**Wheeled robot module that joins others of its kind**

**Who needs it and why**
- University groups study robots that assemble themselves into snakes, rings and walkers.
- Each module must be a working small robot alone and one powered hinge of the larger body when joined.

**What it must do**
- Drive on a smooth floor at 180 mm/s or more.
- Find another module unaided and join it at any of the partner's four upright sides, with up to 1 mm of misalignment.
- Join or release within 2 s, and stay joined with the power off.
- Share power and data with its neighbours.
- Bend one full turn either way; a quarter turn takes 3 s at most.
- Hold two further modules, 0.9 kg together, straight out and level.

**Limits**
- Fits a storage cell of 90 x 90 x 125 mm when closed and upright.
- 450 g at most.
- Runs 1.5 h of ordinary driving on a charge.
- Charges overnight from the laboratory's 9 V adapters (plug 2.5 x 0.7 mm).
- Carries the laboratory's 8 mm serial camera head.
- Dry rooms, 10 to 35 °C.

**Service**
- A technician can change the battery with hand tools.

**Volume and cost**
- 50 modules a year.
- Parts and bought components: 600 euros a module.
- Tooling: 2,000 euros for the whole product.
- Processes and suppliers are open.

## Design

**What two hanging modules ask**

The lift decides most of this machine, so I start there. I want a body 80 mm square, which leaves room for small projections in the 90 mm cell. If the hinge lies in the middle of the body and the connecting face 62 mm from it, joined hinges are 62 + 40 = 102 mm apart. Two modules then hang with their centre at (102 + 204) / 2 = 153 mm. That is 0.9 × 9.81 × 0.153 = 1.35 N m; with the connecting plate's own weight I take 1.4 N m.

At the connecting face, 91 mm from that centre, the moment is 0.80 N m. It pulls on whatever holds the modules together.

**A hinge through the middle of the body**

A hinge along one edge of the body would be simple, but the two parts would meet long before a full turn. I put the axis through the centre instead. The body becomes two halves with a 78 mm drum between them, and the drum carries the plate on a saddle. The body's corners are arcs of 46 mm radius and the plate's underside lies at 47 mm, so the plate passes all round with 1 mm to spare.

An aluminium frame passes through the drum and ties the halves together. It is also the journal, 59.8 mm across, on which two acetal rings in the drum run.

The obvious drive is one strong gearmotor on the axis. A 25 mm one would leave 11.4 mm of height below it for a pack 30 mm wide in the frame's 56.4 mm opening. The battery with its foam needs 14 mm. So a 17 mm planetary gearmotor lies 7 mm above the axis, and the battery lies below it.

That motor gives 0.17 N m at 65 rpm. An internal ring gear of 64 teeth on a 15-tooth pinion alone would give 0.73 N m, about half the need. A spur pair of 20 and 50 teeth before it makes the ratio 10.7. With 17 % lost, the joint has 1.5 N m at 6.1 rpm. The countershaft carries 0.52 N m at the 2.2 N m peak. A 2.5 mm circle drawn inside its flatted end sees 170 MPa, so I use quenched and tempered 42CrMo4 in two 683 ball bearings.

Power and data must cross the joint. A slip ring would allow endless turning, which nobody asks for. A flat cable that rolls in a loop between frame and drum is enough. One long pinion tooth meets a stop plate at ±366.9°, and a ten-turn potentiometer on the countershaft tells at power-up which turn the joint is in.

**Joining without current**

Magnets line themselves up, but they must carry the lift and then let go. At their rated torque the wheels pull with only 2 × 0.03 / 0.019 = 3.2 N. I choose two hooks that reach round the partner's edges and bear behind a 2 mm lip.

The partner's front face is flat to 21.6 mm from its middle, and the hooks lie 7 mm to each side of that middle. They are therefore 14.6 and 28.6 mm from the edge on which the partner rocks. Shared by distance, the farther hook takes 22 N; I design for 27 N. The hook's weakest section, beside the gullet, is 3.2 × 5 mm and sees about 16 MPa with the pull at the worst end of the land. Milled acetal yields near 65 MPa, but the gullet's notch effect and creep in a long hold have to be worked out.

One motor works both hooks. It is the same 12 mm gearmotor as in the wheels, which saves a part number. A 36 to 17 pair speeds up a long shaft with a worm at each end, and each worm turns a 16-tooth bronze wheel. The 105° stroke is 4.7 shaft turns at 233 rpm, or 1.2 s. The worms' lead angle is 5°, so the hooks should stay put unpowered. The land also lies within 1 mm of the pivot's line, so a pull hardly turns the hook. The worms have opposite hands, and their thrusts cancel in the shaft.

Printed plastic is too loose to set such small gears. A bronze block at each end holds pivot and shaft 5.5 mm apart, and a bracket on the motor's face holds the spur pair's distance.

The hook tips narrow from 5 to 3 mm and enter grooves 7 mm wide, which leaves at least 1.5 mm on either side. Six sprung contacts on the plate meet flat pads on each passive face. Infrared pairs on plate and sides guide the approach.

**Two wheels and what the body leans on**

A 38 mm tyre at 110 rpm gives 219 mm/s. The axle lies 22.5 mm below the joint, so the tyres stand 1.5 mm out of the sole. A castor on the middle line would stand where the saddle sweeps. Instead, four sprung feet hang 0.15 mm off the floor and catch a nod; while the body is level, the tyres carry all the weight. Tipped forward for docking, the plate glides on a 4 mm steel ball in its edge. Tipped back, the body leans on low bumps of the sole.

**Fifty a year**

There are nine different plastic housings and carriers. The tooling limit leaves about 220 euros for each, which buys no injection mould. They are sintered in PA12, which needs no supports, so pockets, lead slots and screw bosses cost nothing extra. Screws cut their own threads in them.

The precise pieces are machined. The frame is turned and milled, with bearing seat, gear slot and the gear plate's dowel holes in one set-up. The drum is turned from acetal tube. The ring gear's gaps are milled singly, so their roots are round enough for a 1 mm cutter. Small gears are hobbed.

I buy the gearmotors, battery, bearings, sensors, contact block, potentiometer, step-up converter and camera. The tyre is a stretched O-ring.

**Leads, assembly and the battery**

The main board sits behind the left cover; three drive boards sit in the shells and one board in the plate. Bus cables cross through the frame beside the joint motor. Leads to a cover have 40 mm to spare, so it can lie beside the module while plugged in.

The drum slides over the frame first, then come the countershaft, stop plate and joint motor, then the shells, battery, wheel drives and covers. The hook drive is built on the bench and laid into the plate. To change the battery, the technician takes off the left cover and the left wheel drive, and slides the pack out sideways.

**Check against the brief**

- Size: met. 80 x 81.3 x 110.6 mm over ball and closed hooks, against 90 x 90 x 125 mm.
- Mass: to be tested. The design figure is 400 g, but my sum of the pieces comes nearer 445 g, which leaves almost nothing. If it goes over, the solid wheels must be hollowed.
- Driving speed: met, 219 mm/s at the motor's rated speed, where 180 are asked.
- Full turn either way: met only when a partner lifts the module off the floor and nothing is joined to its front or back, where the plate must pass. Alone on the floor, the plate stops just past 90° each way. Before release I ask the buyer whether that is enough, since a plate that reaches 62 mm from a hinge 41.5 mm above the floor can't pass under the body.
- Quarter turn: met, 2.5 s of the 3 s allowed.
- Lift: the joint's torque isn't shown. 1.5 against 1.4 N m is a thin margin on a guessed loss, and the carried plates, which lie beyond their hinges, add to the 1.4. A 3 to 1 spur pair would give 1.8 N m and still turn a quarter within 3 s. The ring gear's acetal teeth are yet to be worked out. The printed lips that the hooks pull on are to be tested. The lifting module must itself be joined to others, or it tips over.
- Joining and release: met, 1.2 s a stroke where 2 s are allowed. Unaided docking, 1 mm of misalignment and holding unpowered are to be tested.
- Shared power and data: met on paper. Data passes, and so does the adapter's 9 V for charging. With that alone, one module's battery couldn't feed another, so a step-up converter on the main board lifts the battery's 7.4 V to the 9 V line. It is switched on only to charge one neighbour, while the giver's own charger on that line is off and no adapter feeds the line. It rests while the joint motor runs, which keeps the battery within its 2 A. The neighbour's charger takes 9 × 0.26 = 2.3 W, for which a converter of 85 % draws 2.8 W. That shortens the giver's running time: with 3 W of driving besides, it lasts 5.9 / 5.8 = 1 h instead of 2 h. Contact pressure under the lift is to be tested.
- Running time: met on paper. 7.4 V × 0.8 Ah = 5.9 Wh against 4.5 Wh for 1.5 h at 3 W. The 3 W is assumed and has to be measured.
- Charging: met. 0.8 Ah at 0.26 A takes 3.1 h, and somewhat more as the current tapers off, through the specified socket.
- Camera: met, a sleeve of 8.2 mm bore in the left shell.
- Dry rooms, 10 to 35 °C: no seals are needed. Heat isn't shown: charging stops with the pack at 45 °C, so its rise in a 35 °C room has to be measured, and the joint motor's in a long hold.
- Battery change: met, with a screwdriver.
- Cost: not costed. Sintered housings, one small gearmotor type and stock bearings serve it; no piece needs a mould. Quotes must show 600 euros a module and 2,000 of tooling before release.

Some weak spots stay open. The main joint has no brake, so a raised chain may sink when the power goes; I ask the buyer whether it may, or a brake must be added. Tipped back, the body leans about 1.2° and the plate stays off the floor. Play in the journal lets a long chain rock a little sideways; if that spoils docking, the rings must be bored closer.

design.py (build123d, millimetres) builds the pieces and their assembly, and ends with product, the parts list, where each made piece names the folder of its shop programs. Its other words: bodies: what moves as one, the first standing still; joins: how the copies of a body hold; joints: a tree, each at 0 in the pose drawn; flexible: thin and springy; stops: copies that meet at the end of a range; couples: gears, screws, belts and cables; rolls: how it runs on the floor; cables: drawn only; order: each copy with the way it comes from, and how far; show: about six seconds of the product at work; along: threaded on before the wire is fixed; yearly: how many are made in a year; spec: the ratings, loads, sizes and flows of such a product; drives: what moves each axis; tools: tool points with their payload. Part 1 of 3:

FILE: design.py
"""A wheeled, self-assembling robot module with one main joint and a pair of docking hooks.

Body, drum and plate are drawn about the main joint, which lies along x. Both halves are drawn as the right one;
the left is turned half round z. Round pieces are drawn along their own z.
"""
import functools
import math

from build123d import *


# ---- Body
HALF = 40  # joint to each passive face
CORNER_R = 46  # the corners are arcs about the joint
INNER_X = 10.5  # each half's face toward the drum
SEAM_X = 25  # inner shell to side cover
EDGE_R, SHOULDER_R = 0.8, 4
WALL = 2
RIB = 1.2  # walls round pockets
SOLE = 2.5  # the shell's bottom wall
PLAY = 0.2  # round what is laid into a printed pocket
LEAD_IN = 0.3  # chamfer on a bore or pocket that takes a piece

# ---- Docking faces
STAGGER = 6.5  # grooves and contacts, off the face's middle
GROOVE_W, GROOVE_IN, GROOVE_LIP, NOTCH_DEPTH = 7, 28, 2, 4.5
GROOVE_DEPTH = 19.5
CONTACT_U, CONTACT_W, CONTACT_H, CONTACT_T = 20, 8, 10, 0.8
CONTACT_SEAT, CONTACT_PLATE_T = 1.3, 0.3  # the board's gold plates lie 0.2 under the face, so that nothing flat shorts them
CONTACT_HOLE = (5.6, 7.6)  # behind each contact board
IR_U, IR_V = 29, 18.5  # approach and docking sensors
APPROACH = (7.6, 5.2, 5.5)
DOCKING = (8, 7, 5.5)
SENSOR_SUNK = 0.3
LEAD_SLOT = (5.4, 2.4)  # passes a sensor's lead with its JST SUR plug on
RANGE_X, RANGE_Z = (21.5, 38), (25.5, 36.5)  # the range sensor's pocket
RANGE_FACE, RANGE_DEPTH = 28, 6
RANGE_LENSES, LENS_D, RANGE_RIB = (29.3, 34.6), 4.6, (1.5, 0.7)
COVER_SCREWS = [(s * y, z) for y, z in ((36.2, 22), (33.5, -27)) for s in (-1, 1)]
EYE_Z, EYE_D, DIMPLE_D, SCREW_EYE_D = 3, 2.5, 3.5, 3

# ---- Controls in the left half
SWITCH_Y, SWITCH_Z, SWITCH = 6.3, 32.6, (6.6, 9.6, 5.5)
HEADER_Y, HEADER_Z, HEADER = -7.8, 27.2, (5.6, 7.8, 7)
LAMP_Z, RESET_Z = 35.3, 28.5
CONVERTER_Z, CONVERTER = 14, (10, 8, 3)  # on the main board's outer face, clear of the eye and the reset hole
CAMERA_X, CAMERA_Z, CAMERA_D, CAMERA_FACE, CAMERA_L = 20, 31, 8, 21.5, 5
JACK_X, JACK_ANGLE, JACK_RECESS, JACK_SEAT = 20.8, 50, 7.5, 43.5
JACK_D, JACK_L = 5, 8

# ---- Screws that cut their own thread: clearance, pilot, room for the head
BIG_CLEAR, BIG_PILOT, BIG_HEAD, BIG_BOSS = 2.4, 1.6, 4.2, 6.4
SMALL_CLEAR, SMALL_PILOT, SMALL_HEAD, SMALL_BOSS = 1.9, 1.25, 3.4, 4
GRIP = 2.5  # plastic under a sunk head

# ---- Wheels
WHEEL_DROP, WHEEL_X, WHEEL_W = 22.5, 34.5, 4.5
TYRE_D, TYRE_CORD = 38, 1.95  # the cord as stretched
AXIS_Z = WHEEL_DROP + TYRE_D / 2  # the joint above the floor
RIM_D, TYRE_GROOVE = 36.4, 2.15  # for an O-ring 32 x 2, which grips by being stretched 6 %
SLOT_X, SLOT_HALF = (31.5, 37.5), 13.5
DISC_D, DISC_BORE, DISC_T = 28, 14, 0.3
DISC_SLOTS, DISC_TRACK, DISC_SLOT = 24, 11, (4, 1.2)
WHEEL_THREAD_TO, WHEEL_BOSS = 6, 8  # the thread's end as a radius
WELL_R, WELL_T = TYRE_D / 2 + 0.6, 1  # the wall that keeps the leads off the wheel
PICKUP = (3.4, 4, 2)
CRADLE_FACE, CRADLE_HALF = 28.5, 14.5  # the wheel motor's face
CRADLE_SCREW_X, CRADLE_SCREW_Y, CRADLE_FOOT = 22, 17, (5, 40, 5.2)
FOOT_X, FOOT_Y, FOOT_SLOT, FOOT_GROOVE = 14.7, 9.5, (4, 2.6), 0.6
FOOT_CLEAR = 0.15  # above the floor, so that the tyres carry the module
GLIDE_D, GLIDE_H = 5.4, 1.1  # the bumps of the sole, on which the body leans with its plate tipped back
LEAF_T, LEAF_W, LEAF_R, LEAF_CURL, LEAF_FOOT_Y = 0.3, 3, 0.6, 135, 10

# ---- 12 mm gearmotors (N20)
N20_W, N20_H, N20_BOX, N20_L, N20_SHAFT, N20_HOLES, N20_BOSS, N20_TAGS = 12, 10, 9, 24, 9, 9, 4, 4.5
N20_FLAT, N20_THREAD, N20_GRIP = 7, 2.1, 1.4  # the flat's length; depth of the face's M1.6 holes; what lies under a head of an M1.6 x 3
SHAFT_D, SHAFT_FLAT = 3, 1  # both kinds of gearmotor; the flat's distance from the axis

# ---- Frame and main joint
JOURNAL_D, JOURNAL_PLAY, FRAME_BORE, FRAME_HALF = 60, 0.2, 56.4, 11.5
FRAME_BRIDGE = 17.5  # underside of the block that carries the countershaft
FRAME_SCREW_R, FRAME_SCREW_ANGLES, FRAME_LOBE, FRAME_FILLET = 27, (49, 131, 229, 311), 2.8, 3.5
FRAME_THREAD, FRAME_DRILL = 5, 6.5
FRAME_DOWELS, CLOSE_FIT = [(side * FRAME_SCREW_R, 0) for side in (-1, 1)], 0.1  # the least play in a printed or laser-cut piece
GEAR_SLOT, GEAR_SLOT_FLOOR = 19, -1.2
FLEX_HOLE, FLEX_ANGLE = 5, -24
FLEX_BUSH, FLEX_BUSH_BORE, FLEX_BUSH_L, FLEX_FLANGE, FLEX_FLANGE_T = 6, 4.8, 1.7, 7.5, 0.8
FLEX_SEAT = math.sqrt(FRAME_BORE ** 2 - FLEX_FLANGE ** 2) / 2  # where the bush's flange meets the bore
RING_M, RING_TEETH, PINION_TEETH, PINION_SHIFT, RING_BACKLASH = 1, 64, 15, 0.3, 0.15
RING_TIP_R, RING_ROOT_R, RING_FILLET = 31.45, 33.05, 0.53  # the root is a full round about RING_ROOT_R
RING_W, RING_SCREW_R, RING_SCREW_ANGLES = 4.5, 35, (0, 180, 270)  # each behind a tooth
RING_PIN_ANGLES, RING_PIN_L = [90 + side * 5 * 360 / RING_TEETH for side in (-1, 1)], 10
STOP_R, STOP_HALF_ANGLE, STOP_T = 30.6, 33, 1.5  # the stop plate's inner edge, its span to each side of the drum's top, and its thickness
FINGER_L, FINGER_HUB, FINGER_POINT = 1.8, 4, 9.6  # the pinion's long tooth, and the radius and point of the drop shape that carries it
SPUR_M, WHEEL_TEETH, MOTOR_TEETH, SPUR_W, SPUR_BACKLASH = 0.5, 50, 20, 3, 0.04
HUB_D, HUB_L = 8, 4
WINDOW_D, WINDOW_R, WINDOWS = 5, 7.5, 6  # lighten the spur wheel
COUNTER_Z = RING_M * (RING_TEETH - PINION_TEETH) / 2
MOTOR_Z = COUNTER_Z - SPUR_M * (WHEEL_TEETH + MOTOR_TEETH) / 2
MOTOR_D, MOTOR_L, MOTOR_PILOT, MOTOR_HOLES, MOTOR_SHAFT = 17, 46, 7, 13, 11.5
BEARING_D, BEARING_W, BEARING_SHOULDER, SHAFT_SHOULDER = 7, 3, 6.4, 4  # ball bearing 683
GEAR_PLATE_T, GEAR_PLATE_R, GEAR_PLATE_HALF, GEAR_PLATE_NOSE, GEAR_PLATE_SUNK = 4, 29.5, 14.7, 9.5, 2.1
GEAR_PLATE_LOW = MOTOR_Z - 7  # stays clear of the battery
GEAR_PLATE_SCREW, GEAR_PLATE_DOWEL, DOWEL_D, DOWEL_L = (11.7, 20.6), (11.7, 25), 2, 6
SPUR_X = FRAME_HALF + GEAR_PLATE_T + 0.5  # the spur pair's inner face
PINION_W, PINION_NECK, END_PLAY = 3.6, 0.6, 0.25
GUARD_GAP, GUARD_T, GUARD_SCREW = 0.7, 1, (13.6, 34.2)
POT_D, POT_L, POT_SHAFT_D, POT_SHAFT_L, POT_SLOT = 12.7, 17.3, 3.17, 9.5, (0.8, 1.4)  # half-inch ten-turn potentiometer
POT_BUSH, POT_PITCH, POT_BUSH_L, POT_THREAD = 6.35, 0.794, 6.4, 8  # 1/4-32 UNEF

# ---- Drum and saddle
DRUM_D, DRUM_HALF = 78, 10.25
DRUM_BORE, DRUM_SEAT, DRUM_RIB, DRUM_RIB_BORE = 74, 75, (-1.5, 2.5), 60.8
BEARING_RING_W, BEARING_RING_TIGHT = 2.5, 0.08
PULLER_R, ACETAL_TIGHT = 34, 0.05
FLEX_X = (DRUM_RIB[1] + DRUM_HALF - BEARING_RING_W) / 2
SADDLE_HALF, SADDLE_TOP, SADDLE_TOE = 10, 22, 24.5
SADDLE_FOOT, SADDLE_CHEEK, SADDLE_ANGLES = 2.5, 1.6, (-20, -7, 7, 20)
SADDLE_SCREW_X, SADDLE_DOWEL_DEEP = sum(DRUM_RIB) / 2, 3.2
SADDLE_SCREWS = [(x, y) for x in (-7, 7) for y in (-18.5, 18.5)]
SADDLE_PEG_Y, PEG_D = 20.8, 1.8

# ---- Plate
PLATE_TOP, PLATE_UNDER = 62, 47
PLATE_SEAM = (PLATE_TOP + PLATE_UNDER) / 2
PLATE_CORNER, PLATE_EDGE_R = 18, 0.5
PLATE_WALL, PLATE_FLOOR = 1.5, 1.3
HOOK_Y, SLOT_W, RELIEF_IN, HOOK_SLOT_IN = 7, 6.5, 28, 30.5
RAMP_W, RAMP_DROP = 7, 12.5
PLATE_SCREWS = [(x, y) for x in (-24, 24) for y in (-24.5, 24.5)]
LIGHT_HOLES = [((0, -9.6), 3.7), ((-14.3, 20), 2.7), ((14.3, 20), 2.7), ((-14.3, -31.6), 2.7)]
TOUCH_AT, TOUCH_D, TOUCH_PROUD = (21, -7), 2.2, 2
SPRING_PROUD = 1.7  # the contact springs follow a partner's pads when its weight rocks it on the hooks
BALL_AT, BALL_D, BEZEL_D, BEZEL_H = (-7, 50.7), 4, 6.4, 0.5  # x, z of the ball on which the plate glides when it is tipped forward
BALL_PROUD = 1.3  # leaves it 0.2 above the floor until the body leans

# ---- Hooks and their drive
PIVOT_X, PIVOT_Z, HOOK_W, HOOK_TIP_W, HOOK_HUB, HOOK_OPEN = 34.5, 51.8, 5, 3, 3.6, 105
HOOK_BACK, HOOK_BACK_RISE = [(5.1, 9), (3.2, 14.9), (-13, 15.4)], 67
HOOK_WAIST, HOOK_WAIST_R = (2.6, 7), 1.5  # lets the body's corners pass under the open hook, with all its play taken up
HOOK_LAND_Y = PLATE_TOP + GROOVE_LIP - PIVOT_Z  # lies on a partner's lip, square over the pivot, so that a pull doesn't turn the hook
HOOK_LAND = (-0.6, HALF - NOTCH_DEPTH - PIVOT_X)  # ends with the lip, so that the two gullets centre the partner's pads on the contact springs
HOOK_THROAT = [(-13, 14.5), (-6, 13.6), (HOOK_LAND[0], HOOK_LAND_Y)]
HOOK_GULLET, HOOK_GULLET_TURN, HOOK_TAPER_FROM = 1.3, 172, -2  # the gullet takes a 2.5 cutter
HOOK_SHANK = [(-3.9, 8.5), (-3.9, 3)]  # meets the slot's end when the hook closes on nothing
HOOK_STEP = (2.7, 3.2)  # the open hook's stop, at the foot of the slot's end: its face inward of the pivot and its top under it
HOOK_HEEL = (3, 4.2)  # how far under the pivot the heel's face lies when it meets that step
PIVOT_END, PIVOT_COLLAR_D, HOOK_SQUARE, HOOK_TIGHT, FINE_PLAY = 13, 5, 3, 0.03, 0.03
FINE_M, FINE_W, FINE_BACKLASH = 0.3, 3, 0.04
WORM_M, WORM_D, WORM_L, WORM_FROM, WORM_WHEEL_TEETH = 0.4, 4.6, 7.5, 30.5, 16
WORM_LEAD = math.pi * WORM_M
WORM_ANGLE = math.degrees(math.atan(WORM_M / WORM_D))
WORM_Z = PIVOT_Z + (WORM_D + WORM_M * WORM_WHEEL_TEETH) / 2
WORM_BORE = 2  # in all that sits on the worm shaft or bears it
WORM_BLOCK_W, WORM_BLOCK_X = 5.5, (27.4, 38.4)
WORM_BLOCK_Z = (PLATE_UNDER + PLATE_FLOOR + PLAY, PLATE_TOP - PLATE_WALL - PLAY)
WORM_ROOM = WORM_BLOCK_W / 2 + PLAY
BRACKET_T, BRACKET_EDGE, BRACKET_UNDER = 2.7, 2.5, 3
SHAFT_TEETH, HOOK_GEAR_TEETH, HOOK_HUB_D, HOOK_GEAR_X = 17, 36, 7, 6.1
HOOK_MOTOR_X, HOOK_MOTOR_Z = 3, 54.4
HOOK_MOTOR_Y = math.sqrt((FINE_M * (SHAFT_TEETH + HOOK_GEAR_TEETH) / 2) ** 2 - (WORM_Z - HOOK_MOTOR_Z) ** 2)

# ---- Battery and boards
BATTERY, BATTERY_Z, BATTERY_LEAD_Y = (53, 30, 12), -9, 11
BATTERY_PAD, BATTERY_PAD_T = (14, 9), 3  # foam; the battery squeezes it to 2
LINER, LINER_T, BATTERY_SIDE_GAP = (35, BATTERY[1]), 1, 0.7  # foam above and below, into which the pouch may swell
BOARD_T, PLATE_BOARD_T, BOARD_HOLE, BOARD_CORNER = 1, 0.8, 1.8, 1
MAIN_BOARD_X = 32  # its face toward the cover
MAIN_BOARD = [(18.5, -1.4), (18.5, 12), (31, 12), (31, 23.5), (18.5, 23.5), (18.5, 37.5)]  # one half
MAIN_BOARD_HOLES = [(s * y, z) for y, z in ((15.5, 34.5), (15.5, 1)) for s in (-1, 1)]
DRIVE_BOARD, DRIVE_BOARD_X, DRIVE_BOARD_Y = (19, 36), 16.2, 28
DRIVE_BOARD_HOLES, DRIVE_BOARD_REST = [(6.5, -15), (6.5, 15)], (-7, 0)
PLATE_BOARD_TOP = 59.4
PLATE_BOARD = [(-24.6, -1.2), (-15, -1.2), (-15, -3.6), (16, -3.6), (16, 16.5), (-17.5, 16.5), (-17.5, 23), (19.5, 23), (19.5, 12.5), (24.5, 12.5),
               (24.5, -12.5), (20, -12.5), (20, -26), (-10.5, -26), (-10.5, -34.5), (-18, -34.5), (-18, -26), (-20, -26), (-20, -12.5), (-24.6, -12.5)]
PLATE_BOARD_HOLES = [(-16.5, -22.5), (16.5, -22.5), (21.5, 9), (0, 19.75)]
PLATE_BOARD_REST = ((-24.5, -17), (-10.8, -9.3))  # the rib under the contact block, where the board has no parts
FLEX_Y = -9  # where the flat cable enters the plate
SPRING_PITCH, SPRING_ROW, SPRING_TAIL = 2.54, 2.8, 1.4  # the six docking contacts
# Sockets (JST SH, SUR and PH), in each board's own x and y, the plate board's in the plate's
DRIVE_SOCKETS = {"bus": (-6.3, 3), "motor": (-6.3, -6.1), "side pads": (1.5, 1), "face pads": (1.5, 6.5)}
OUTER_PORT, INNER_PORT = (-0.5, 14.8), (-7, 13.2)  # four like ports for sensors and encoder, two at each end
MAIN_SOCKETS = {"left wheel": (-24.5, 17.8), "joint": (-14, 19), "right wheel": (14, 19), "plate": (24.5, 19.2), "battery": (-15, 8), "charger": (-9, 8),
                "camera": (-13, 28.5), "range": (14.2, 28.5), "face sensor": (15.8, 7.5), "side sensor": (11.5, 7.5), "face pads": (4.5, 7), "side pads": (4.5, 11.5),
                "angle": (-3, 11.5)}
PLATE_SOCKETS = {"bus": (FLEX_X, -18.5), "motor": (-11, -7.5), (-1, -1): (-17, -15.8), (1, -1): (17, -15.8), (-1, 1): (-10, 19.75), (1, 1): (10, 19.75)}

ADD, CUT = Mode.ADD, Mode.SUBTRACT
UPRIGHT = (Align.CENTER, Align.CENTER, Align.MIN)
X, Y, Z = Vector(1, 0, 0), Vector(0, 1, 0), Vector(0, 0, 1)
SIDES = (-1, 1)


# ======== Shared features
def about(middle, width):
    return middle - width / 2, middle + width / 2


def mirrored(side, span):
    return side * span[0], side * span[1]


def grown(span, by):
    return min(span) - by, max(span) + by


def polar(radius, degrees):
    return radius * math.cos(math.radians(degrees)), radius * math.sin(math.radians(degrees))


def block(xs, ys, zs, mode=ADD):
    """A box between three pairs of limits."""
    with Locations((min(xs), min(ys), min(zs))):
        Box(*(abs(b - a) for a, b in (xs, ys, zs)), align=Align.MIN, mode=mode)


def rod(at, way, d, length, mode=ADD):
    """A boss or a hole from a point along a direction."""
    with Locations(Plane(at, z_dir=way)):
        Cylinder(d / 2, length, align=UPRIGHT, mode=mode)


def drilled(at, way, d, depth):
    """A blind hole that ends in the drill's point."""
    rod(at, way, d, depth, CUT)
    with Locations(Plane(Vector(at) + way * depth, z_dir=way)):
        Cone(d / 2, 0, 0.3 * d, align=UPRIGHT, mode=CUT)


def tapped(at, way, d, core, thread, depth):
    rod(at, way, d, thread, CUT)
    drilled(at, way, core, depth)


def lead_in(at, way, d):
    """The chamfer at a bore's mouth, as a 90 degree countersink leaves it."""
    with Locations(Plane(at, z_dir=way)):
        Cone(d / 2 + LEAD_IN, 0.2, d / 2 + LEAD_IN - 0.2, align=UPRIGHT, mode=CUT)


def flare(xs, ys, z):
    """The chamfer round the mouth of a pocket that opens upward."""
    with BuildSketch(Plane.XY.offset(z), mode=Mode.PRIVATE) as mouth, Locations((sum(xs) / 2, sum(ys) / 2)):
        Rectangle(*(abs(b - a) + 2 * LEAD_IN for a, b in (xs, ys)))
    extrude(mouth.sketch, -LEAD_IN, taper=45, mode=CUT)


def slot(at, way, along, size, depth):
    """A round-ended slot from a point along a direction."""
    with BuildSketch(Plane(at, x_dir=along, z_dir=way), mode=Mode.PRIVATE) as outline:
        SlotOverall(*size)
    extrude(outline.sketch, depth, mode=CUT)


def d_bore(z0, z1):
    """The bore for a 3 mm shaft whose flat faces +x."""
    with BuildSketch(Plane.XY.offset(z0), mode=Mode.PRIVATE) as outline:
        Circle(SHAFT_D / 2)
        with Locations((SHAFT_FLAT, 0)):
            Rectangle(SHAFT_D, SHAFT_D, align=(Align.MIN, Align.CENTER), mode=CUT)
    extrude(outline.sketch, z1 - z0, mode=CUT)


def turned(outline, mode=ADD):
    """A body of revolution about z through (radius, z) corners."""
    with BuildSketch(Plane.XZ, mode=Mode.PRIVATE) as section:
        Polygon(*outline, align=None)
    revolve(section.sketch, Axis.Z, mode=mode)


def sleeve(bore, d, z0, z1, inner=0.0, outer=0.0):
    """Corners of a ring with chamfered edges, for turned()."""
    a, b = bore / 2, d / 2
    corners = [(a + inner, z0), (b - outer, z0), (b, z0 + outer), (b, z1 - outer), (b - outer, z1), (a + inner, z1), (a, z1 - inner), (a, z0 + inner)]
    return list(dict.fromkeys(corners))


def flank(module, teeth, shift, thinner, radius):
    """Half the angle, in degrees, that a 20 degree involute tooth spans at a radius."""
    pressure, pitch_r = math.radians(20), module * teeth / 2
    local = math.acos(min(1, pitch_r * math.cos(pressure) / radius))
    thickness = module * (math.pi / 2 + 2 * shift * math.tan(pressure)) - thinner
    return math.degrees(thickness / (2 * pitch_r) + math.tan(pressure) - pressure - math.tan(local) + local)


def tip_d(module, teeth, shift=0):
    return module * (teeth + 2 + 2 * shift)


def gear_outline(module, teeth, backlash, shift=0):
    """An involute wheel with a tooth on +x."""
    tip = tip_d(module, teeth, shift) / 2
    root = tip - 2.25 * module
    start = max(root, module * teeth / 2 * math.cos(math.radians(20)))
    radii = (start, (start + tip) / 2, tip)
    spans = [flank(module, teeth, shift, backlash, r) for r in radii]
    with BuildSketch(mode=Mode.PRIVATE) as outline:
        with BuildLine():
            for k in range(teeth):
                middle, step = 360 * k / teeth, 360 / teeth
                for side in SIDES:
                    ThreePointArc(*(polar(r, middle + side * a) for r, a in zip(radii, spans)))
                    if start > root:
                        Line(polar(root, middle + side * spans[0]), polar(start, middle + side * spans[0]))
                ThreePointArc(polar(tip, middle - spans[2]), polar(tip, middle), polar(tip, middle + spans[2]))
                ThreePointArc(polar(root, middle + spans[0]), polar(root, middle + step / 2), polar(root, middle + step - spans[0]))
        make_face()
    return outline.sketch


# ======== The halves of the body
def body_outline(x, inset=0):
    with BuildSketch(Plane.YZ.offset(x), mode=Mode.PRIVATE) as outline:
        Rectangle(2 * (HALF - inset), 2 * (HALF - inset))
        Circle(CORNER_R - inset, mode=Mode.INTERSECT)
        fillet(outline.vertices().filter_by(lambda v: abs(v.X) > 1 and abs(v.Y) > 1), SHOULDER_R - inset)
    return outline.sketch


def pockets(end):
    """The closed pockets at the front (-1) or back (1) of a half: grooves, approach sensors and range sensor."""
    groove, deep = (GROOVE_IN, HALF - GROOVE_LIP), (HALF - GROOVE_DEPTH, HALF)
    wide, high, sunk = about(IR_U, APPROACH[0] + 2 * PLAY), about(-IR_V, APPROACH[1] + 2 * PLAY), (HALF - SENSOR_SUNK - APPROACH[2], HALF)
    return [(groove, mirrored(end, deep), about(end * STAGGER, GROOVE_W)),
            (deep, mirrored(end, groove), about(-end * STAGGER, GROOVE_W)),
            (wide, mirrored(end, sunk), high),
            (sunk, mirrored(end, wide), high),
            (RANGE_X, mirrored(end, (RANGE_FACE - RANGE_DEPTH, HALF)), RANGE_Z)]


@functools.cache
def half_skin():
    """The outer shape of one half, with everything that is sunk into it."""
    with BuildPart() as skin:
        extrude(body_outline(INNER_X), HALF - INNER_X)
        fillet(skin.faces().sort_by(Axis.X)[-1].edges(), EDGE_R)
        for end in SIDES:
            for pocket in pockets(end):
                block(*pocket, CUT)
            # Notches for the root of a partner's hook
            channel, notch = (GROOVE_IN, HALF), (HALF - NOTCH_DEPTH, HALF)
            block(channel, mirrored(end, notch), about(end * STAGGER, GROOVE_W), CUT)
            block(notch, mirrored(end, channel), about(-end * STAGGER, GROOVE_W), CUT)
            # Seats of the contact boards, open behind for their wires
            for (wide, high), depth in (((CONTACT_W + 2 * PLAY, CONTACT_H + 2 * PLAY), CONTACT_SEAT), (CONTACT_HOLE, WALL)):
                block(about(CONTACT_U, wide), mirrored(end, (HALF - depth, HALF)), about(end * STAGGER, high), CUT)
                block((HALF - depth, HALF), about(end * CONTACT_U, wide), about(-end * STAGGER, high), CUT)
            # Ways for the sensors' leads
            floor = HALF - SENSOR_SUNK - APPROACH[2]
            slot((IR_U, end * floor, -IR_V), -end * Y, X, LEAD_SLOT, RIB)
            slot((floor, end * IR_U, -IR_V), -X, Y, LEAD_SLOT, RIB)
            slot((GROOVE_IN, end * (RANGE_FACE - RANGE_DEPTH), sum(RANGE_Z) / 2), -end * Y, Z, LEAD_SLOT, RIB)
        block(SLOT_X, (-SLOT_HALF, SLOT_HALF), (-HALF, WALL - HALF), CUT)
        rod((HALF, 0, EYE_Z), -X, EYE_D, WALL, CUT)
        rod((HALF, 0, -WHEEL_DROP), -X, DIMPLE_D, 0.4, CUT)
        for y, z in COVER_SCREWS:
            rod((HALF, y, z), -X, BIG_HEAD, HALF - SEAM_X - GRIP, CUT)
            rod((SEAM_X, y, z), X, BIG_CLEAR, GRIP, CUT)
            rod((SEAM_X, y, z), -X, BIG_PILOT, SEAM_X - INNER_X, CUT)
            rod((INNER_X, y, z), X, SCREW_EYE_D, WALL, CUT)
    return skin.part


@functools.cache
def half_room():
    """The room inside one half, less the walls round its pockets and the screw bosses"""
    with BuildPart() as room:
        extrude(body_outline(INNER_X + WALL, WALL), HALF - INNER_X - 2 * WALL)
        for end in SIDES:
            for pocket in pockets(end):
                block(*(grown(span, RIB) for span in pocket), CUT)
        for y, z in COVER_SCREWS:
            rod((INNER_X, y, z), X, BIG_BOSS, HALF - INNER_X, CUT)
            block((INNER_X, HALF), (y, math.copysign(HALF, y)), about(z, BIG_BOSS), CUT)
    return room.part


def arch(x, radius, foot):
    """Round above the wheel's axle and straight below it."""
    with BuildSketch(Plane.YZ.offset(x), mode=Mode.PRIVATE) as outline:
        with Locations((0, -WHEEL_DROP)):
            Circle(radius)
            Rectangle(2 * radius, HALF, align=(Align.CENTER, Align.MAX))
        with Locations((0, foot)):
            Rectangle(2 * HALF, HALF, align=(Align.CENTER, Align.MAX), mode=CUT)
    return outline.sketch


@functools.cache
def side_cover():
    well_from = SLOT_X[0] + LEAD_IN
    with BuildPart() as cover:
        add(half_skin())
        add(half_room(), mode=CUT)
        # The wheel's well, which the cradle closes
        for radius, mode in ((WELL_R + WELL_T, ADD), (WELL_R, CUT)):
            extrude(arch(well_from, radius, WALL - HALF), HALF - WALL - well_from, mode=mode)
        block((0, SEAM_X), (-HALF, HALF), (-HALF, HALF), CUT)
        block((SEAM_X, SLOT_X[1]), grown((-SLOT_HALF, SLOT_HALF), PLAY / 2), (-HALF, WALL - HALF), CUT)  # takes the shell's tongue
    return cover.part


def make_right_cover():
    with BuildPart() as cover:
        add(side_cover())
    return cover.part


def make_left_cover():
    with BuildPart() as cover:
        add(side_cover())
        for y, z in MAIN_BOARD_HOLES:
            rod((MAIN_BOARD_X, y, z), X, SMALL_BOSS, HALF - WALL - MAIN_BOARD_X)
            rod((MAIN_BOARD_X, y, z), X, SMALL_PILOT, 5, CUT)
        block((HALF - NOTCH_DEPTH, HALF), about(SWITCH_Y, SWITCH[0] + 2 * PLAY), (SWITCH_Z - SWITCH[1] / 2 - PLAY, HALF), CUT)
        block((HALF - WALL, HALF), about(HEADER_Y, HEADER[0] + 2 * PLAY), about(HEADER_Z, HEADER[1] + 2 * PLAY), CUT)
        rod((HALF, HEADER_Y, LAMP_Z), -X, 3 + PLAY, WALL, CUT)
        rod((HALF, 0, RESET_Z), -X, EYE_D, WALL, CUT)
    return cover.part


def floor_window():
    """What passes through a shell's floor: battery, wheel motor, gear plate, spur wheel and cables"""
    with BuildSketch(Plane.YZ.offset(INNER_X), mode=Mode.PRIVATE) as window:
        with Locations((0, FRAME_BRIDGE - 0.5)):
            Rectangle(2 * (GEAR_PLATE_HALF + 2 * PLAY), HALF, align=(Align.CENTER, Align.MIN))
        Rectangle(2 * GEAR_PLATE_NOSE + 1, FRAME_BORE + 1)
        Rectangle(2 * (DRIVE_BOARD_Y - DRIVE_BOARD[0] / 2), FRAME_BRIDGE, align=(Align.CENTER, Align.MIN))
        Circle(JOURNAL_D / 2, mode=Mode.INTERSECT)
        with Locations((0, BATTERY_Z)):
            Rectangle(BATTERY[1] + 2 * BATTERY_SIDE_GAP, BATTERY[2] + 2 * LINER_T)
            Rectangle(2 * BATTERY_LEAD_Y + 4, -BATTERY_Z, align=(Align.CENTER, Align.MIN))
        with Locations((0, COUNTER_Z)):
            Circle(tip_d(SPUR_M, WHEEL_TEETH) / 2 + 2 * PLAY)
    return window.sketch


@functools.cache
def inner_shell():
    floor, hub = INNER_X + WALL, FRAME_HALF + WALL
    with BuildPart() as shell:
        add(half_skin())
        add(half_room(), mode=CUT)
        block((SEAM_X, HALF), (-HALF, HALF), (-HALF, HALF), CUT)
        # Sole, and the tongue beside the wheel
        block((floor, SEAM_X), about(0, CRADLE_FOOT[1] + 2), (WALL - HALF, SOLE - HALF))
        block((SEAM_X, SLOT_X[0]), about(0, 2 * SLOT_HALF - PLAY), (-HALF, SOLE - HALF))
        # Hub with the frame's pilot
        rod((floor, 0, 0), X, JOURNAL_D + 2 * WALL, hub - floor)
        rod((INNER_X, 0, 0), X, JOURNAL_D + PLAY, FRAME_HALF - INNER_X, CUT)
        extrude(floor_window(), hub - INNER_X, mode=CUT)
        for angle in FRAME_SCREW_ANGLES:
            rod((FRAME_HALF, *polar(FRAME_SCREW_R, angle)), X, 2.9, WALL, CUT)
        # A hole and a slot for the frame's dowels
        dowel_fit = DOWEL_D + CLOSE_FIT
        rod((FRAME_HALF, *FRAME_DOWELS[0]), X, dowel_fit, WALL, CUT)
        slot((FRAME_HALF, *FRAME_DOWELS[1]), X, Y, (dowel_fit + 3 * PLAY, dowel_fit), WALL)
        for at in FRAME_DOWELS:
            lead_in((FRAME_HALF, *at), X, dowel_fit)
        with Locations(*((CRADLE_SCREW_X, end * CRADLE_SCREW_Y, -HALF) for end in SIDES)):
            Cylinder(GLIDE_D / 2, GLIDE_H, align=(Align.CENTER, Align.CENTER, Align.MAX))
        fillet(shell.edges().group_by(Axis.Z)[0], 0.6)
        for end in SIDES:
            block(about(FOOT_X, FOOT_SLOT[0]), about(end * FOOT_Y, FOOT_SLOT[1]), (-HALF, SOLE - HALF), CUT)
            block((INNER_X, FOOT_X), about(end * FOOT_Y, FOOT_SLOT[1]), (-HALF, FOOT_GROOVE - HALF), CUT)
            rod((CRADLE_SCREW_X, end * CRADLE_SCREW_Y, -HALF), Z, SMALL_CLEAR, SOLE, CUT)
            rod((CRADLE_SCREW_X, end * CRADLE_SCREW_Y, SOLE - RIB + 0.1 - HALF), -Z, SMALL_HEAD, SOLE + GLIDE_H, CUT)
            # Lips that locate the cover
            lip = mirrored(end, (11, 16))
            block((SEAM_X - 2, SEAM_X), lip, (HALF - WALL - RIB, HALF - WALL))
            block((SEAM_X - 2, SEAM_X + 1.5), lip, (HALF - WALL - RIB - PLAY, HALF - WALL - PLAY))
            # A bay for a drive board, open to the driver past the approach sensor
            block((SEAM_X - RIB, SEAM_X), mirrored(end, (DRIVE_BOARD_Y, HALF - WALL - PLAY)), grown(about(-IR_V, APPROACH[1]), PLAY + RIB), CUT)
            for u, v in (*DRIVE_BOARD_HOLES, DRIVE_BOARD_REST):
                rod((floor, end * (DRIVE_BOARD_Y + u), end * v), X, SMALL_BOSS, DRIVE_BOARD_X - floor)
            for u, v in DRIVE_BOARD_HOLES:
                rod((DRIVE_BOARD_X, end * (DRIVE_BOARD_Y + u), end * v), -X, SMALL_PILOT, 4.6, CUT)
    return shell.part


def make_right_shell():
    with BuildPart() as shell:
        add(inner_shell())
    return shell.part


def corner_plane(x, radius, end):
    """On a lower corner of a half, facing out."""
    way = Vector(0, *polar(1, -JACK_ANGLE))
    way = Vector(0, end * way.Y, way.Z)
    return Plane(x * X + radius * way, x_dir=X, z_dir=way)


def make_left_shell():
    jack, label = corner_plane(JACK_X, JACK_SEAT, 1), corner_plane(SEAM_X, CORNER_R - 1, -1)
    with BuildPart() as shell:
        add(inner_shell())
        # Camera sleeve and port
        rod((CAMERA_X, CAMERA_FACE - CAMERA_L, CAMERA_Z), Y, CAMERA_D + 2 * (SEAM_X - CAMERA_X - CAMERA_D / 2) - PLAY, CAMERA_L + 0.5)
        with BuildPart(mode=Mode.PRIVATE) as hood:
            block((INNER_X + WALL, RANGE_X[0]), (CAMERA_FACE, HALF), grown(about(CAMERA_Z, CAMERA_D), RIB))
            add(half_room(), mode=Mode.INTERSECT)
        add(hood.part)
        rod((CAMERA_X, CAMERA_FACE - CAMERA_L, CAMERA_Z), Y, CAMERA_D + PLAY, HALF, CUT)
        # Charging socket's boss and recess
        rod(jack.origin + jack.z_dir * 1.2, -jack.z_dir, 2 * (SEAM_X - JACK_X) - PLAY, 5)
        rod(jack.origin, jack.z_dir, JACK_RECESS - 1, 4, CUT)
        rod(jack.origin, -jack.z_dir, JACK_D + 2 * PLAY, 4, CUT)
        # Flat for the serial number
        with Locations(label):
            Box(8, 11, 2, align=(Align.MAX, Align.CENTER, Align.MIN), mode=CUT)
        # Bosses for the gear guard
        for end in SIDES:
            rod((SPUR_X, end * GUARD_SCREW[0], GUARD_SCREW[1]), -X, SMALL_BOSS, SPUR_X - INNER_X - WALL)
            rod((SPUR_X, end * GUARD_SCREW[0], GUARD_SCREW[1]), -X, SMALL_PILOT, 4.6, CUT)
    return shell.part


# ======== Wheels
def make_motor_cradle():
    """Carries the wheel's gearmotor and pick-up, clamps the leaf, ends the battery's pocket and closes the wheel's well"""
    under, foot = SOLE - HALF + LEAF_T, about(CRADLE_SCREW_X, CRADLE_FOOT[0])
    wall = (CRADLE_FACE, SLOT_X[0])
    with BuildPart() as cradle:
        block(foot, about(0, CRADLE_FOOT[1]), (under, under + CRADLE_FOOT[2]))
        block((foot[0], CRADLE_FACE), grown(about(0, N20_W), PLAY + 1.5), (under, N20_H / 2 - WHEEL_DROP))
        block((foot[0], CRADLE_FACE), grown(about(0, N20_W), PLAY), (-WHEEL_DROP - N20_H / 2 - PLAY, 0), CUT)
        block(wall, (-CRADLE_HALF, CRADLE_HALF), (under, BATTERY_Z + BATTERY[2] / 2 - 1))
        fillet(cradle.edges().filter_by(Axis.X).group_by(Axis.Z)[-1], 8)
        extrude(arch(wall[1], WELL_R + WELL_T, under), -WELL_T)
        rod((CRADLE_FACE, 0, -WHEEL_DROP), X, N20_BOSS + PLAY, wall[1] - wall[0], CUT)
        for end in SIDES:
            rod((CRADLE_SCREW_X, end * CRADLE_SCREW_Y, under), Z, SMALL_PILOT, CRADLE_FOOT[2], CUT)
            rod((wall[1], end * N20_HOLES / 2, -WHEEL_DROP), -X, SMALL_CLEAR, wall[1] - wall[0], CUT)
            rod((wall[1], end * N20_HOLES / 2, -WHEEL_DROP), -X, SMALL_HEAD + PLAY, wall[1] - wall[0] - N20_GRIP, CUT)
        block((wall[1] - PICKUP[2], wall[1]), about(DISC_TRACK, PICKUP[0] + PLAY), about(-WHEEL_DROP, PICKUP[1] + PLAY), CUT)
        slot((CRADLE_FACE, DISC_TRACK, -WHEEL_DROP), X, Z, LEAD_SLOT, wall[1] - wall[0])
    return cradle.part


LEAF_DROP = AXIS_Z - HALF + SOLE - FOOT_CLEAR  # from the sole's top


def leaf_plan(arm_end):
    """The leaf lying flat about the cradle's screws: a bar with two arms that turn back toward the middle."""
    half, arm_x = CRADLE_FOOT[1] / 2, FOOT_X - CRADLE_SCREW_X
    with BuildSketch(mode=Mode.PRIVATE) as plan:
        Rectangle(CRADLE_FOOT[0], 2 * half)
        for end in SIDES:
            with Locations((arm_x / 2, end * (half - LEAF_W / 2))):
                Rectangle(-arm_x, LEAF_W)
            with Locations((arm_x, end * (half + arm_end) / 2)):
                Rectangle(LEAF_W, half - arm_end)
        fillet([v for v in plan.vertices() if abs(v.Y) > half - LEAF_W - 0.1], 1)
        with Locations((0, CRADLE_SCREW_Y), (0, -CRADLE_SCREW_Y)):
            Circle(SMALL_CLEAR / 2, mode=CUT)
    return plan.sketch


def make_spring_leaf():
    """Its curled feet hang just clear of the floor; the leading or trailing one catches the body when it nods"""
    outer = LEAF_R + LEAF_T
    knee, curl = (LEAF_FOOT_Y, -LEAF_R), (LEAF_FOOT_Y, outer - LEAF_DROP)
    on = lambda centre, r, angle: Vector(centre) + Vector(polar(r, angle))
    with BuildPart() as leaf:
        extrude(leaf_plan(LEAF_FOOT_Y), LEAF_T)
        with BuildSketch(Plane.YZ.offset(FOOT_X - CRADLE_SCREW_X)):
            with BuildLine():
                for radius in (LEAF_R, outer):
                    CenterArc(knee, radius, 90, 90)
                    Line(on(knee, radius, 180), on(curl, radius, 180))
                    CenterArc(curl, radius, 180, LEAF_CURL)
                Line(on(knee, LEAF_R, 90), on(knee, outer, 90))
                Line(on(curl, LEAF_R, 180 + LEAF_CURL), on(curl, outer, 180 + LEAF_CURL))
            make_face()
            mirror(about=Plane.YZ)
        extrude(amount=LEAF_W / 2, both=True)
    return leaf.part


WHEEL_END = CRADLE_FACE + N20_SHAFT - WHEEL_X


def make_wheel():
    """It is pushed on until its boss is flush with the shaft's end, which sets the encoder's gap."""
    half, groove, root = WHEEL_W / 2, TYRE_GROOVE / 2, TYRE_D / 2 - TYRE_CORD
    with BuildPart() as wheel:
        turned(sleeve(SHAFT_D, RIM_D, -half, half, outer=0.2))
        turned(sleeve(2 * root, TYRE_D, -groove, groove), CUT)
        turned(sleeve(SHAFT_D, DISC_BORE - PLAY, -half - DISC_T, -half))  # centres the disc
        turned(sleeve(SHAFT_D, WHEEL_BOSS, half, WHEEL_END))
        lead_in((0, 0, -half - DISC_T), Z, SHAFT_D)
        rod((0, 0, 0), X, 2, WHEEL_THREAD_TO, CUT)  # M2
        rod((WHEEL_THREAD_TO, 0, 0), X, 2.1, root, CUT)
    return wheel.part


def make_encoder_disc():
    with BuildPart() as disc:
        with BuildSketch():
            Circle(DISC_D / 2)
            Circle(DISC_BORE / 2, mode=CUT)
            with PolarLocations(DISC_TRACK, DISC_SLOTS):
                SlotOverall(*DISC_SLOT, mode=CUT)
        extrude(amount=DISC_T)
    return disc.part


def make_battery_pad():
    with BuildPart() as pad:
        with BuildSketch():
            RectangleRounded(*BATTERY_PAD, 2)
        extrude(amount=BATTERY_PAD_T)
    return pad.part


def make_battery_liner():
    """Foam between the pouch and the edges of the shells' windows"""
    with BuildPart() as liner:
        with BuildSketch():
            RectangleRounded(*LINER, 2)
        extrude(amount=LINER_T)
    return liner.part


# ======== Main joint
def frame_opening():
    with BuildSketch(mode=Mode.PRIVATE) as opening:
        Circle(FRAME_BORE / 2)
        with Locations((0, FRAME_BRIDGE)):
            Rectangle(FRAME_BORE, FRAME_BORE, align=(Align.CENTER, Align.MIN), mode=CUT)
        with Locations(*FRAME_DOWELS, *(polar(FRAME_SCREW_R, a) for a in FRAME_SCREW_ANGLES[2:])):
            Circle(FRAME_LOBE, mode=CUT)
        fillet(opening.vertices().filter_by(lambda v: abs(v.Y) > 1), FRAME_FILLET)
    return opening.sketch


def make_frame():
    """Passes through the drum, ties the halves together and is the drum's journal."""
    with BuildPart() as frame:
        turned(sleeve(0, JOURNAL_D - JOURNAL_PLAY, -FRAME_HALF, FRAME_HALF, outer=0.4))
        extrude(frame_opening(), FRAME_HALF, both=True, mode=CUT)
        block(about(0, GEAR_SLOT), (0, HALF), (-FRAME_HALF, GEAR_SLOT_FLOOR), CUT)
        rod((0, COUNTER_Z, GEAR_SLOT_FLOOR), Z, BEARING_D, BEARING_W, CUT)
        lead_in((0, COUNTER_Z, GEAR_SLOT_FLOOR), Z, BEARING_D)
        rod((0, COUNTER_Z, GEAR_SLOT_FLOOR), Z, BEARING_SHOULDER, FRAME_HALF - POT_THREAD - GEAR_SLOT_FLOOR, CUT)
        rod((0, COUNTER_Z, FRAME_HALF), -Z, POT_BUSH, POT_THREAD, CUT)
        lead_in((0, COUNTER_Z, FRAME_HALF), -Z, POT_BUSH)
        for side in SIDES:
            for angle in FRAME_SCREW_ANGLES:
                tapped((*polar(FRAME_SCREW_R, angle), side * FRAME_HALF), -side * Z, 2.5, 2.05, FRAME_THREAD, FRAME_DRILL)
            tapped((side * GEAR_PLATE_SCREW[0], GEAR_PLATE_SCREW[1], -FRAME_HALF), Z, 2, 1.6, FRAME_THREAD, FRAME_DRILL)
            dowel = (side * GEAR_PLATE_DOWEL[0], GEAR_PLATE_DOWEL[1], -FRAME_HALF)
            tapped(dowel, Z, DOWEL_D, 1.6, DOWEL_L / 2, FRAME_THREAD)
            lead_in(dowel, Z, DOWEL_D)
            for at in FRAME_DOWELS:
                tapped((*at, side * FRAME_HALF), -side * Z, DOWEL_D, 1.6, DOWEL_L - WALL, FRAME_THREAD)
                lead_in((*at, side * FRAME_HALF), -side * Z, DOWEL_D)
        way = Vector(polar(1, FLEX_ANGLE))
        rod(way * (FRAME_BORE / 2 - 1) + FLEX_X * Z, way, FLEX_BUSH, 4, CUT)
    return frame.part


def make_cable_bush():
    """Keeps the flat cable off the frame's edge."""
    with BuildPart() as bush:
        rod((0, 0, 0), Z, FLEX_BUSH + BEARING_RING_TIGHT, FLEX_BUSH_L)
        chamfer(bush.edges().sort_by(Axis.Z)[-1], 0.2)
        rod((0, 0, 0), -Z, FLEX_FLANGE, FLEX_FLANGE_T)
        Hole(FLEX_BUSH_BORE / 2)
    return bush.part


def gear_plate_outline():
    with BuildSketch(mode=Mode.PRIVATE) as outline:
        with Locations((0, FRAME_BRIDGE)):
            Rectangle(2 * GEAR_PLATE_HALF, HALF, align=(Align.CENTER, Align.MIN))
        Circle(GEAR_PLATE_R, mode=Mode.INTERSECT)
        fillet(outline.vertices().filter_by(lambda v: abs(v.X) > GEAR_PLATE_NOSE), 1)
        with Locations((0, GEAR_PLATE_LOW)):
            RectangleRounded(2 * GEAR_PLATE_NOSE, COUNTER_Z - GEAR_PLATE_LOW, 6, align=(Align.CENTER, Align.MIN))
        fillet(outline.vertices().filter_by(lambda v: abs(abs(v.X) - GEAR_PLATE_NOSE) + abs(v.Y - FRAME_BRIDGE) < 1e-3), FRAME_FILLET)
    return outline.sketch


def make_gear_plate():
    """Holds the joint motor and the countershaft's outer bearing; z = 0 lies on the frame."""
    with BuildPart() as plate:
        extrude(gear_plate_outline(), GEAR_PLATE_T)
        rod((0, COUNTER_Z, 0), Z, BEARING_D, BEARING_W, CUT)
        rod((0, COUNTER_Z, 0), Z, BEARING_SHOULDER, GEAR_PLATE_T, CUT)
        rod((0, MOTOR_Z, 0), Z, MOTOR_PILOT, GEAR_PLATE_T, CUT)
        lead_in((0, COUNTER_Z, 0), Z, BEARING_D)
        lead_in((0, MOTOR_Z, 0), Z, MOTOR_PILOT)
        for side in SIDES:
            rod((side * GEAR_PLATE_DOWEL[0], GEAR_PLATE_DOWEL[1], 0), Z, DOWEL_D + FINE_PLAY, GEAR_PLATE_T, CUT)
            lead_in((side * GEAR_PLATE_DOWEL[0], GEAR_PLATE_DOWEL[1], 0), Z, DOWEL_D)
            for y, z in (GEAR_PLATE_SCREW, (MOTOR_HOLES / 2, MOTOR_Z)):
                with Locations((side * y, z, GEAR_PLATE_T)):
                    CounterBoreHole(2.2 / 2, BIG_HEAD / 2, GEAR_PLATE_SUNK)
    return plate.part


# Along the countershaft, from its inner end
PINION_FROM = BEARING_W + PINION_NECK
PINION_TO = PINION_FROM + PINION_W
PINION_SHOULDER = BEARING_W + GEAR_SLOT_FLOOR + FRAME_HALF - END_PLAY
PINION_SHAFT_L = BEARING_W + GEAR_SLOT_FLOOR + SPUR_X + SPUR_W + HUB_L
GEAR_FLAT_L = SPUR_W + HUB_L - LEAD_IN  # a spur gear stops on the flat's end
TONGUE_T = POT_SLOT[0] - FINE_PLAY


def finger_outline():
    """A drop shape that takes in the pinion's tooth on +x and no other."""
    touch = math.degrees(math.acos(FINGER_HUB / FINGER_POINT))
    with BuildSketch(mode=Mode.PRIVATE) as outline:
        with BuildLine():
            hub = CenterArc((0, 0), FINGER_HUB, touch, 360 - 2 * touch)
            Polyline(hub @ 1, (FINGER_POINT, 0), hub @ 0)
        make_face()
    return outline.sketch


def make_pinion_shaft():
    """The countershaft with the ring gear's pinion. One long tooth is the stop's finger; the tongue turns the potentiometer."""
    teeth = gear_outline(RING_M, PINION_TEETH, SPUR_BACKLASH, PINION_SHIFT)
    with BuildPart() as shaft:
        turned(sleeve(0, SHAFT_D, -POT_SLOT[1], PINION_SHAFT_L, outer=LEAD_IN))
        rod((0, 0, BEARING_W), Z, SHAFT_SHOULDER, PINION_SHOULDER - BEARING_W)
        extrude(Pos(0, 0, PINION_FROM) * teeth, PINION_W)
        extrude(Pos(0, 0, PINION_TO) * (teeth & finger_outline()), FINGER_L)
        block((-SHAFT_D, -SHAFT_FLAT), about(0, SHAFT_D), (PINION_SHAFT_L - GEAR_FLAT_L, PINION_SHAFT_L), CUT)
        for side in SIDES:
            block(about(0, 2 * SHAFT_D), mirrored(side, (TONGUE_T / 2, SHAFT_D)), (-POT_SLOT[1], 0), CUT)
    return shaft.part


def stop_angle():
    """The finger comes up once in 84 degrees of the drum; on its fifth rise, either way, the stop plate is over it."""
    tip = tip_d(RING_M, PINION_TEETH, PINION_SHIFT) / 2
    short = math.degrees(math.acos((STOP_R ** 2 - COUNTER_Z ** 2 - tip ** 2) / (2 * COUNTER_Z * tip))) + flank(RING_M, PINION_TEETH, PINION_SHIFT, SPUR_BACKLASH, tip)
    return round((4.5 * 360 - short) * PINION_TEETH / RING_TEETH, 1)


def make_stop_plate():
    """Its notches take the ring gear's pins, and it lies against the drum's bore, which takes the finger's push."""
    outside = DRUM_BORE / 2 - CLOSE_FIT
    with BuildPart() as plate:
        with BuildSketch() as outline:
            Circle(outside)
            Circle(STOP_R, mode=CUT)
            Polygon((0, 0), *(polar(DRUM_D, 90 + side * STOP_HALF_ANGLE) for side in SIDES), align=None, mode=Mode.INTERSECT)
            fillet(outline.vertices(), 0.5)
            for angle in RING_PIN_ANGLES:
                SlotCenterPoint(polar(outside, angle), polar(RING_SCREW_R, angle), DOWEL_D + CLOSE_FIT, mode=CUT)
        extrude(amount=STOP_T)
    return plate.part


def hub_gear(module, teeth, backlash, hub_d):
    """A spur gear whose D-shaped bore carries the torque; the M2 set screw in its hub only keeps it on."""
    with BuildPart() as gear:
        extrude(gear_outline(module, teeth, backlash), SPUR_W)
        turned([(0, SPUR_W), (hub_d / 2, SPUR_W), (hub_d / 2, SPUR_W + HUB_L - 0.3), (hub_d / 2 - 0.3, SPUR_W + HUB_L), (0, SPUR_W + HUB_L)])
        d_bore(0, SPUR_W + HUB_L)
        lead_in((0, 0, 0), Z, SHAFT_D)
        rod((0, 0, SPUR_W + HUB_L / 2), X, 2, hub_d, CUT)
    return gear.part


def make_spur_wheel():
    with BuildPart() as wheel:
        add(hub_gear(SPUR_M, WHEEL_TEETH, SPUR_BACKLASH, HUB_D))
        with PolarLocations(WINDOW_R, WINDOWS):
            Hole(WINDOW_D / 2)
    return wheel.part


def make_motor_pinion():
    return hub_gear(SPUR_M, MOTOR_TEETH, SPUR_BACKLASH, HUB_D)


def make_gear_guard():
    """Keeps the leads of the left half out of the spur pair; z = 0 lies on the shell's bosses."""
    gears = [((0, COUNTER_Z), tip_d(SPUR_M, WHEEL_TEETH) / 2 + GUARD_GAP), ((0, MOTOR_Z), tip_d(SPUR_M, MOTOR_TEETH) / 2 + GUARD_GAP)]
    ears, deep = [(end * GUARD_SCREW[0], GUARD_SCREW[1]) for end in SIDES], SPUR_W + GUARD_GAP
    with BuildPart() as guard:
        with BuildSketch(), Locations((0, GUARD_SCREW[1])):
            SlotCenterToCenter(2 * GUARD_SCREW[0], SMALL_BOSS)
        extrude(amount=RIB)
        for at, radius in gears:
            rod((*at, 0), Z, 2 * (radius + GUARD_T), deep + GUARD_T)
        for at, radius in gears:
            rod((*at, 0), Z, 2 * radius, deep, CUT)
            rod((*at, deep), Z, HUB_D + 2 * GUARD_GAP, GUARD_T, CUT)
        for at in ears:
            rod((*at, 0), Z, SMALL_CLEAR, RIB, CUT)
        block(about(0, HALF), (COUNTER_Z + gears[0][1] - GUARD_GAP, HALF), (0, deep + GUARD_T), CUT)  # the shell's wall takes over here
    return guard.part


def ring_gap():
    """One side of the ring gear's gap on +x: tip, middle and end of the flank, and the bottom of the round root."""
    half = lambda r: flank(RING_M, RING_TEETH, PINION_SHIFT, -RING_BACKLASH, r)
    end = polar(RING_FILLET, 90 - 26)
    radii = (RING_TIP_R, (RING_TIP_R + RING_ROOT_R) / 2)
    return [*(polar(r, half(r)) for r in radii), (RING_ROOT_R + end[0], end[1]), (RING_ROOT_R + RING_FILLET, 0)]

def make_ring_gear():
    tip, middle, end, bottom = ring_gap()
    flip = lambda p: (p[0], -p[1])
    with BuildSketch() as gap:
        with BuildLine():
            ThreePointArc(tip, middle, end)
            ThreePointArc(end, bottom, flip(end))
            ThreePointArc(flip(end), flip(middle), flip(tip))
            Polyline(flip(tip), (RING_TIP_R - 1, 0), tip)
        make_face()
    with BuildPart() as ring:
        with BuildSketch():
            Circle((DRUM_BORE - 0.05) / 2)
            Circle(RING_TIP_R, mode=CUT)
            with PolarLocations(0, RING_TEETH, start_angle=180 / RING_TEETH):
                add(gap.sketch, mode=CUT)
            for angles, d in ((RING_SCREW_ANGLES, 2.1), (RING_PIN_ANGLES, DOWEL_D)):
                with Locations(*(polar(RING_SCREW_R, a) for a in angles)):
                    Circle(d / 2, mode=CUT)
        extrude(amount=RING_W)
        chamfer(ring.faces().sort_by(Axis.Z)[-1].outer_wire().edges(), LEAD_IN)
    return ring.part


def drum_section():
    step, (rib_from, rib_to) = DRUM_HALF - BEARING_RING_W, DRUM_RIB
    outer, seat, bore, rib, edge = DRUM_D / 2, DRUM_SEAT / 2, DRUM_BORE / 2, DRUM_RIB_BORE / 2, 0.3
    end = [(bore, step), (seat, step), (seat, DRUM_HALF - edge), (seat + edge, DRUM_HALF), (outer - edge, DRUM_HALF), (outer, DRUM_HALF - edge)]
    return [(rib, rib_to), (bore, rib_to), *end, *((r, -z) for r, z in reversed(end)), (bore, rib_from), (rib, rib_from)]


def make_drum():
    """Its rib carries the ring gear and the saddle's screws, and keeps the flat cable from the teeth."""
    with BuildPart() as drum:
        turned(drum_section())
        for angles, d in ((RING_SCREW_ANGLES, BIG_PILOT), (RING_PIN_ANGLES, DOWEL_D - ACETAL_TIGHT)):
            for angle in angles:
                rod((*polar(RING_SCREW_R, angle), DRUM_RIB[0]), Z, d, DRUM_RIB[1] - DRUM_RIB[0], CUT)
        for angle in SADDLE_ANGLES:
            way = Vector(polar(1, 90 + angle))
            drilled(way * DRUM_D / 2 + SADDLE_SCREW_X * Z, -way, BIG_PILOT, FRAME_DRILL)
        drilled((0, DRUM_D / 2, SADDLE_SCREW_X), -Y, DOWEL_D - ACETAL_TIGHT, SADDLE_DOWEL_DEEP)
        rod((0, DRUM_BORE / 2 - 0.5, FLEX_X), Y, FLEX_HOLE, 3, CUT)
    return drum.part


def make_bearing_ring():
    """It is drawn out of the drum by two screws driven into its holes."""
    with BuildPart() as ring:
        turned(sleeve(JOURNAL_D, DRUM_SEAT + BEARING_RING_TIGHT, 0, BEARING_RING_W, 0.3, 0.3))
        for side in SIDES:
            rod((side * PULLER_R, 0, 0), Z, BIG_PILOT, BEARING_RING_W, CUT)
    return ring.part


def make_saddle():
    toe_z = math.sqrt((DRUM_D / 2) ** 2 - SADDLE_TOE ** 2)
    boss_x, boss_y = (abs(v) - GRIP for v in SADDLE_SCREWS[0])
    with BuildPart() as saddle:
        with BuildSketch(Plane.YZ):
            Polygon((-SADDLE_TOE, toe_z), (SADDLE_TOE, toe_z), (SADDLE_TOP, PLATE_UNDER), (-SADDLE_TOP, PLATE_UNDER), align=None)
            Circle(DRUM_D / 2, mode=CUT)
        extrude(amount=SADDLE_HALF, both=True)
        # Hollow down to a foot of even thickness, with a window between the struts
        with BuildPart(mode=CUT):
            block(about(0, 2 * (SADDLE_HALF - SADDLE_CHEEK)), (-boss_y, boss_y), (0, PLATE_UNDER))
            block((-boss_x, boss_x), about(0, 2 * (SADDLE_TOP - GRIP)), (0, PLATE_UNDER))
            for end in SIDES:
                block((-SADDLE_HALF, SADDLE_HALF), mirrored(end, (3, boss_y - 1)), (0, PLATE_UNDER - SADDLE_CHEEK))
            rod((-SADDLE_HALF, 0, 0), X, DRUM_D + 2 * SADDLE_FOOT + 0.6, 2 * SADDLE_HALF, CUT)
        for angle in SADDLE_ANGLES:
            way = Vector(0, *polar(1, 90 + angle))
            rod(way * (DRUM_D / 2 - 1) + SADDLE_SCREW_X * X, way, BIG_CLEAR, 2 * SADDLE_FOOT, CUT)
            rod(way * (DRUM_D / 2 + SADDLE_FOOT) + SADDLE_SCREW_X * X, way, BIG_HEAD + PLAY, 1, CUT)
        # The drum's dowel carries the torque
        rod((SADDLE_SCREW_X, 0, DRUM_D / 2 - 1), Z, DOWEL_D + CLOSE_FIT, 2 * SADDLE_FOOT, CUT)
        lead_in((SADDLE_SCREW_X, 0, DRUM_D / 2 - CLOSE_FIT), Z, DOWEL_D + CLOSE_FIT + PLAY)
        block(about(FLEX_X, FLEX_HOLE), about(0, FLEX_HOLE - 1), (0, PLATE_UNDER), CUT)
        for x, y in SADDLE_SCREWS:
            rod((x, y, PLATE_UNDER), -Z, BIG_PILOT, 7.5, CUT)
        for end in SIDES:
            rod((0, end * SADDLE_PEG_Y, PLATE_UNDER), Z, PEG_D, PLATE_FLOOR - PLAY)
    return saddle.part


# ======== The docking plate
def plate_outline(z, inset=0):
    """Hooks lie left at the back and right at the front; the other two slots let a neighbour's hooks pass."""
    with BuildSketch(Plane.XY.offset(z), mode=Mode.PRIVATE) as outline:
        Rectangle(2 * (HALF - inset), 2 * (HALF - inset))
        with GridLocations(2 * HALF, 2 * HALF, 2, 2):
            Circle(PLATE_CORNER + inset, mode=CUT)
        for side in SIDES:
            for y, slot_in in ((-side * HOOK_Y, HOOK_SLOT_IN), (side * HOOK_Y, RELIEF_IN)):
                with Locations((side * HALF, y)):
                    Rectangle(2 * (HALF - slot_in + inset), SLOT_W + 2 * inset, mode=CUT)
    return outline.sketch


def ramps():
    """Reliefs in the front and back edges, for the hooks of a module docked at right angles."""
    for end in SIDES:
        with BuildSketch(Plane.YZ.offset(-end * HOOK_Y), mode=Mode.PRIVATE) as ramp:
            Polygon((end * RELIEF_IN, PLATE_TOP), (end * HALF, PLATE_TOP - RAMP_DROP), (end * HALF, PLATE_TOP), align=None)
        extrude(ramp.sketch, RAMP_W / 2, both=True, mode=CUT)


PIVOT_SEAT = (HOOK_Y + SLOT_W / 2, PIVOT_END + PLAY)  # for the pivot's end beyond the hook
WORM_POCKET = grown(WORM_BLOCK_X, PLAY)
BALL_CENTRE = Vector(BALL_AT[0], BALL_D / 2 - BALL_PROUD - HALF, BALL_AT[1])
HOOK_MOTOR_BEDS = [(HOOK_MOTOR_X - N20_BOX, HOOK_MOTOR_X - 2 * PLAY), about(HOOK_MOTOR_X - N20_L + 4, 3)]
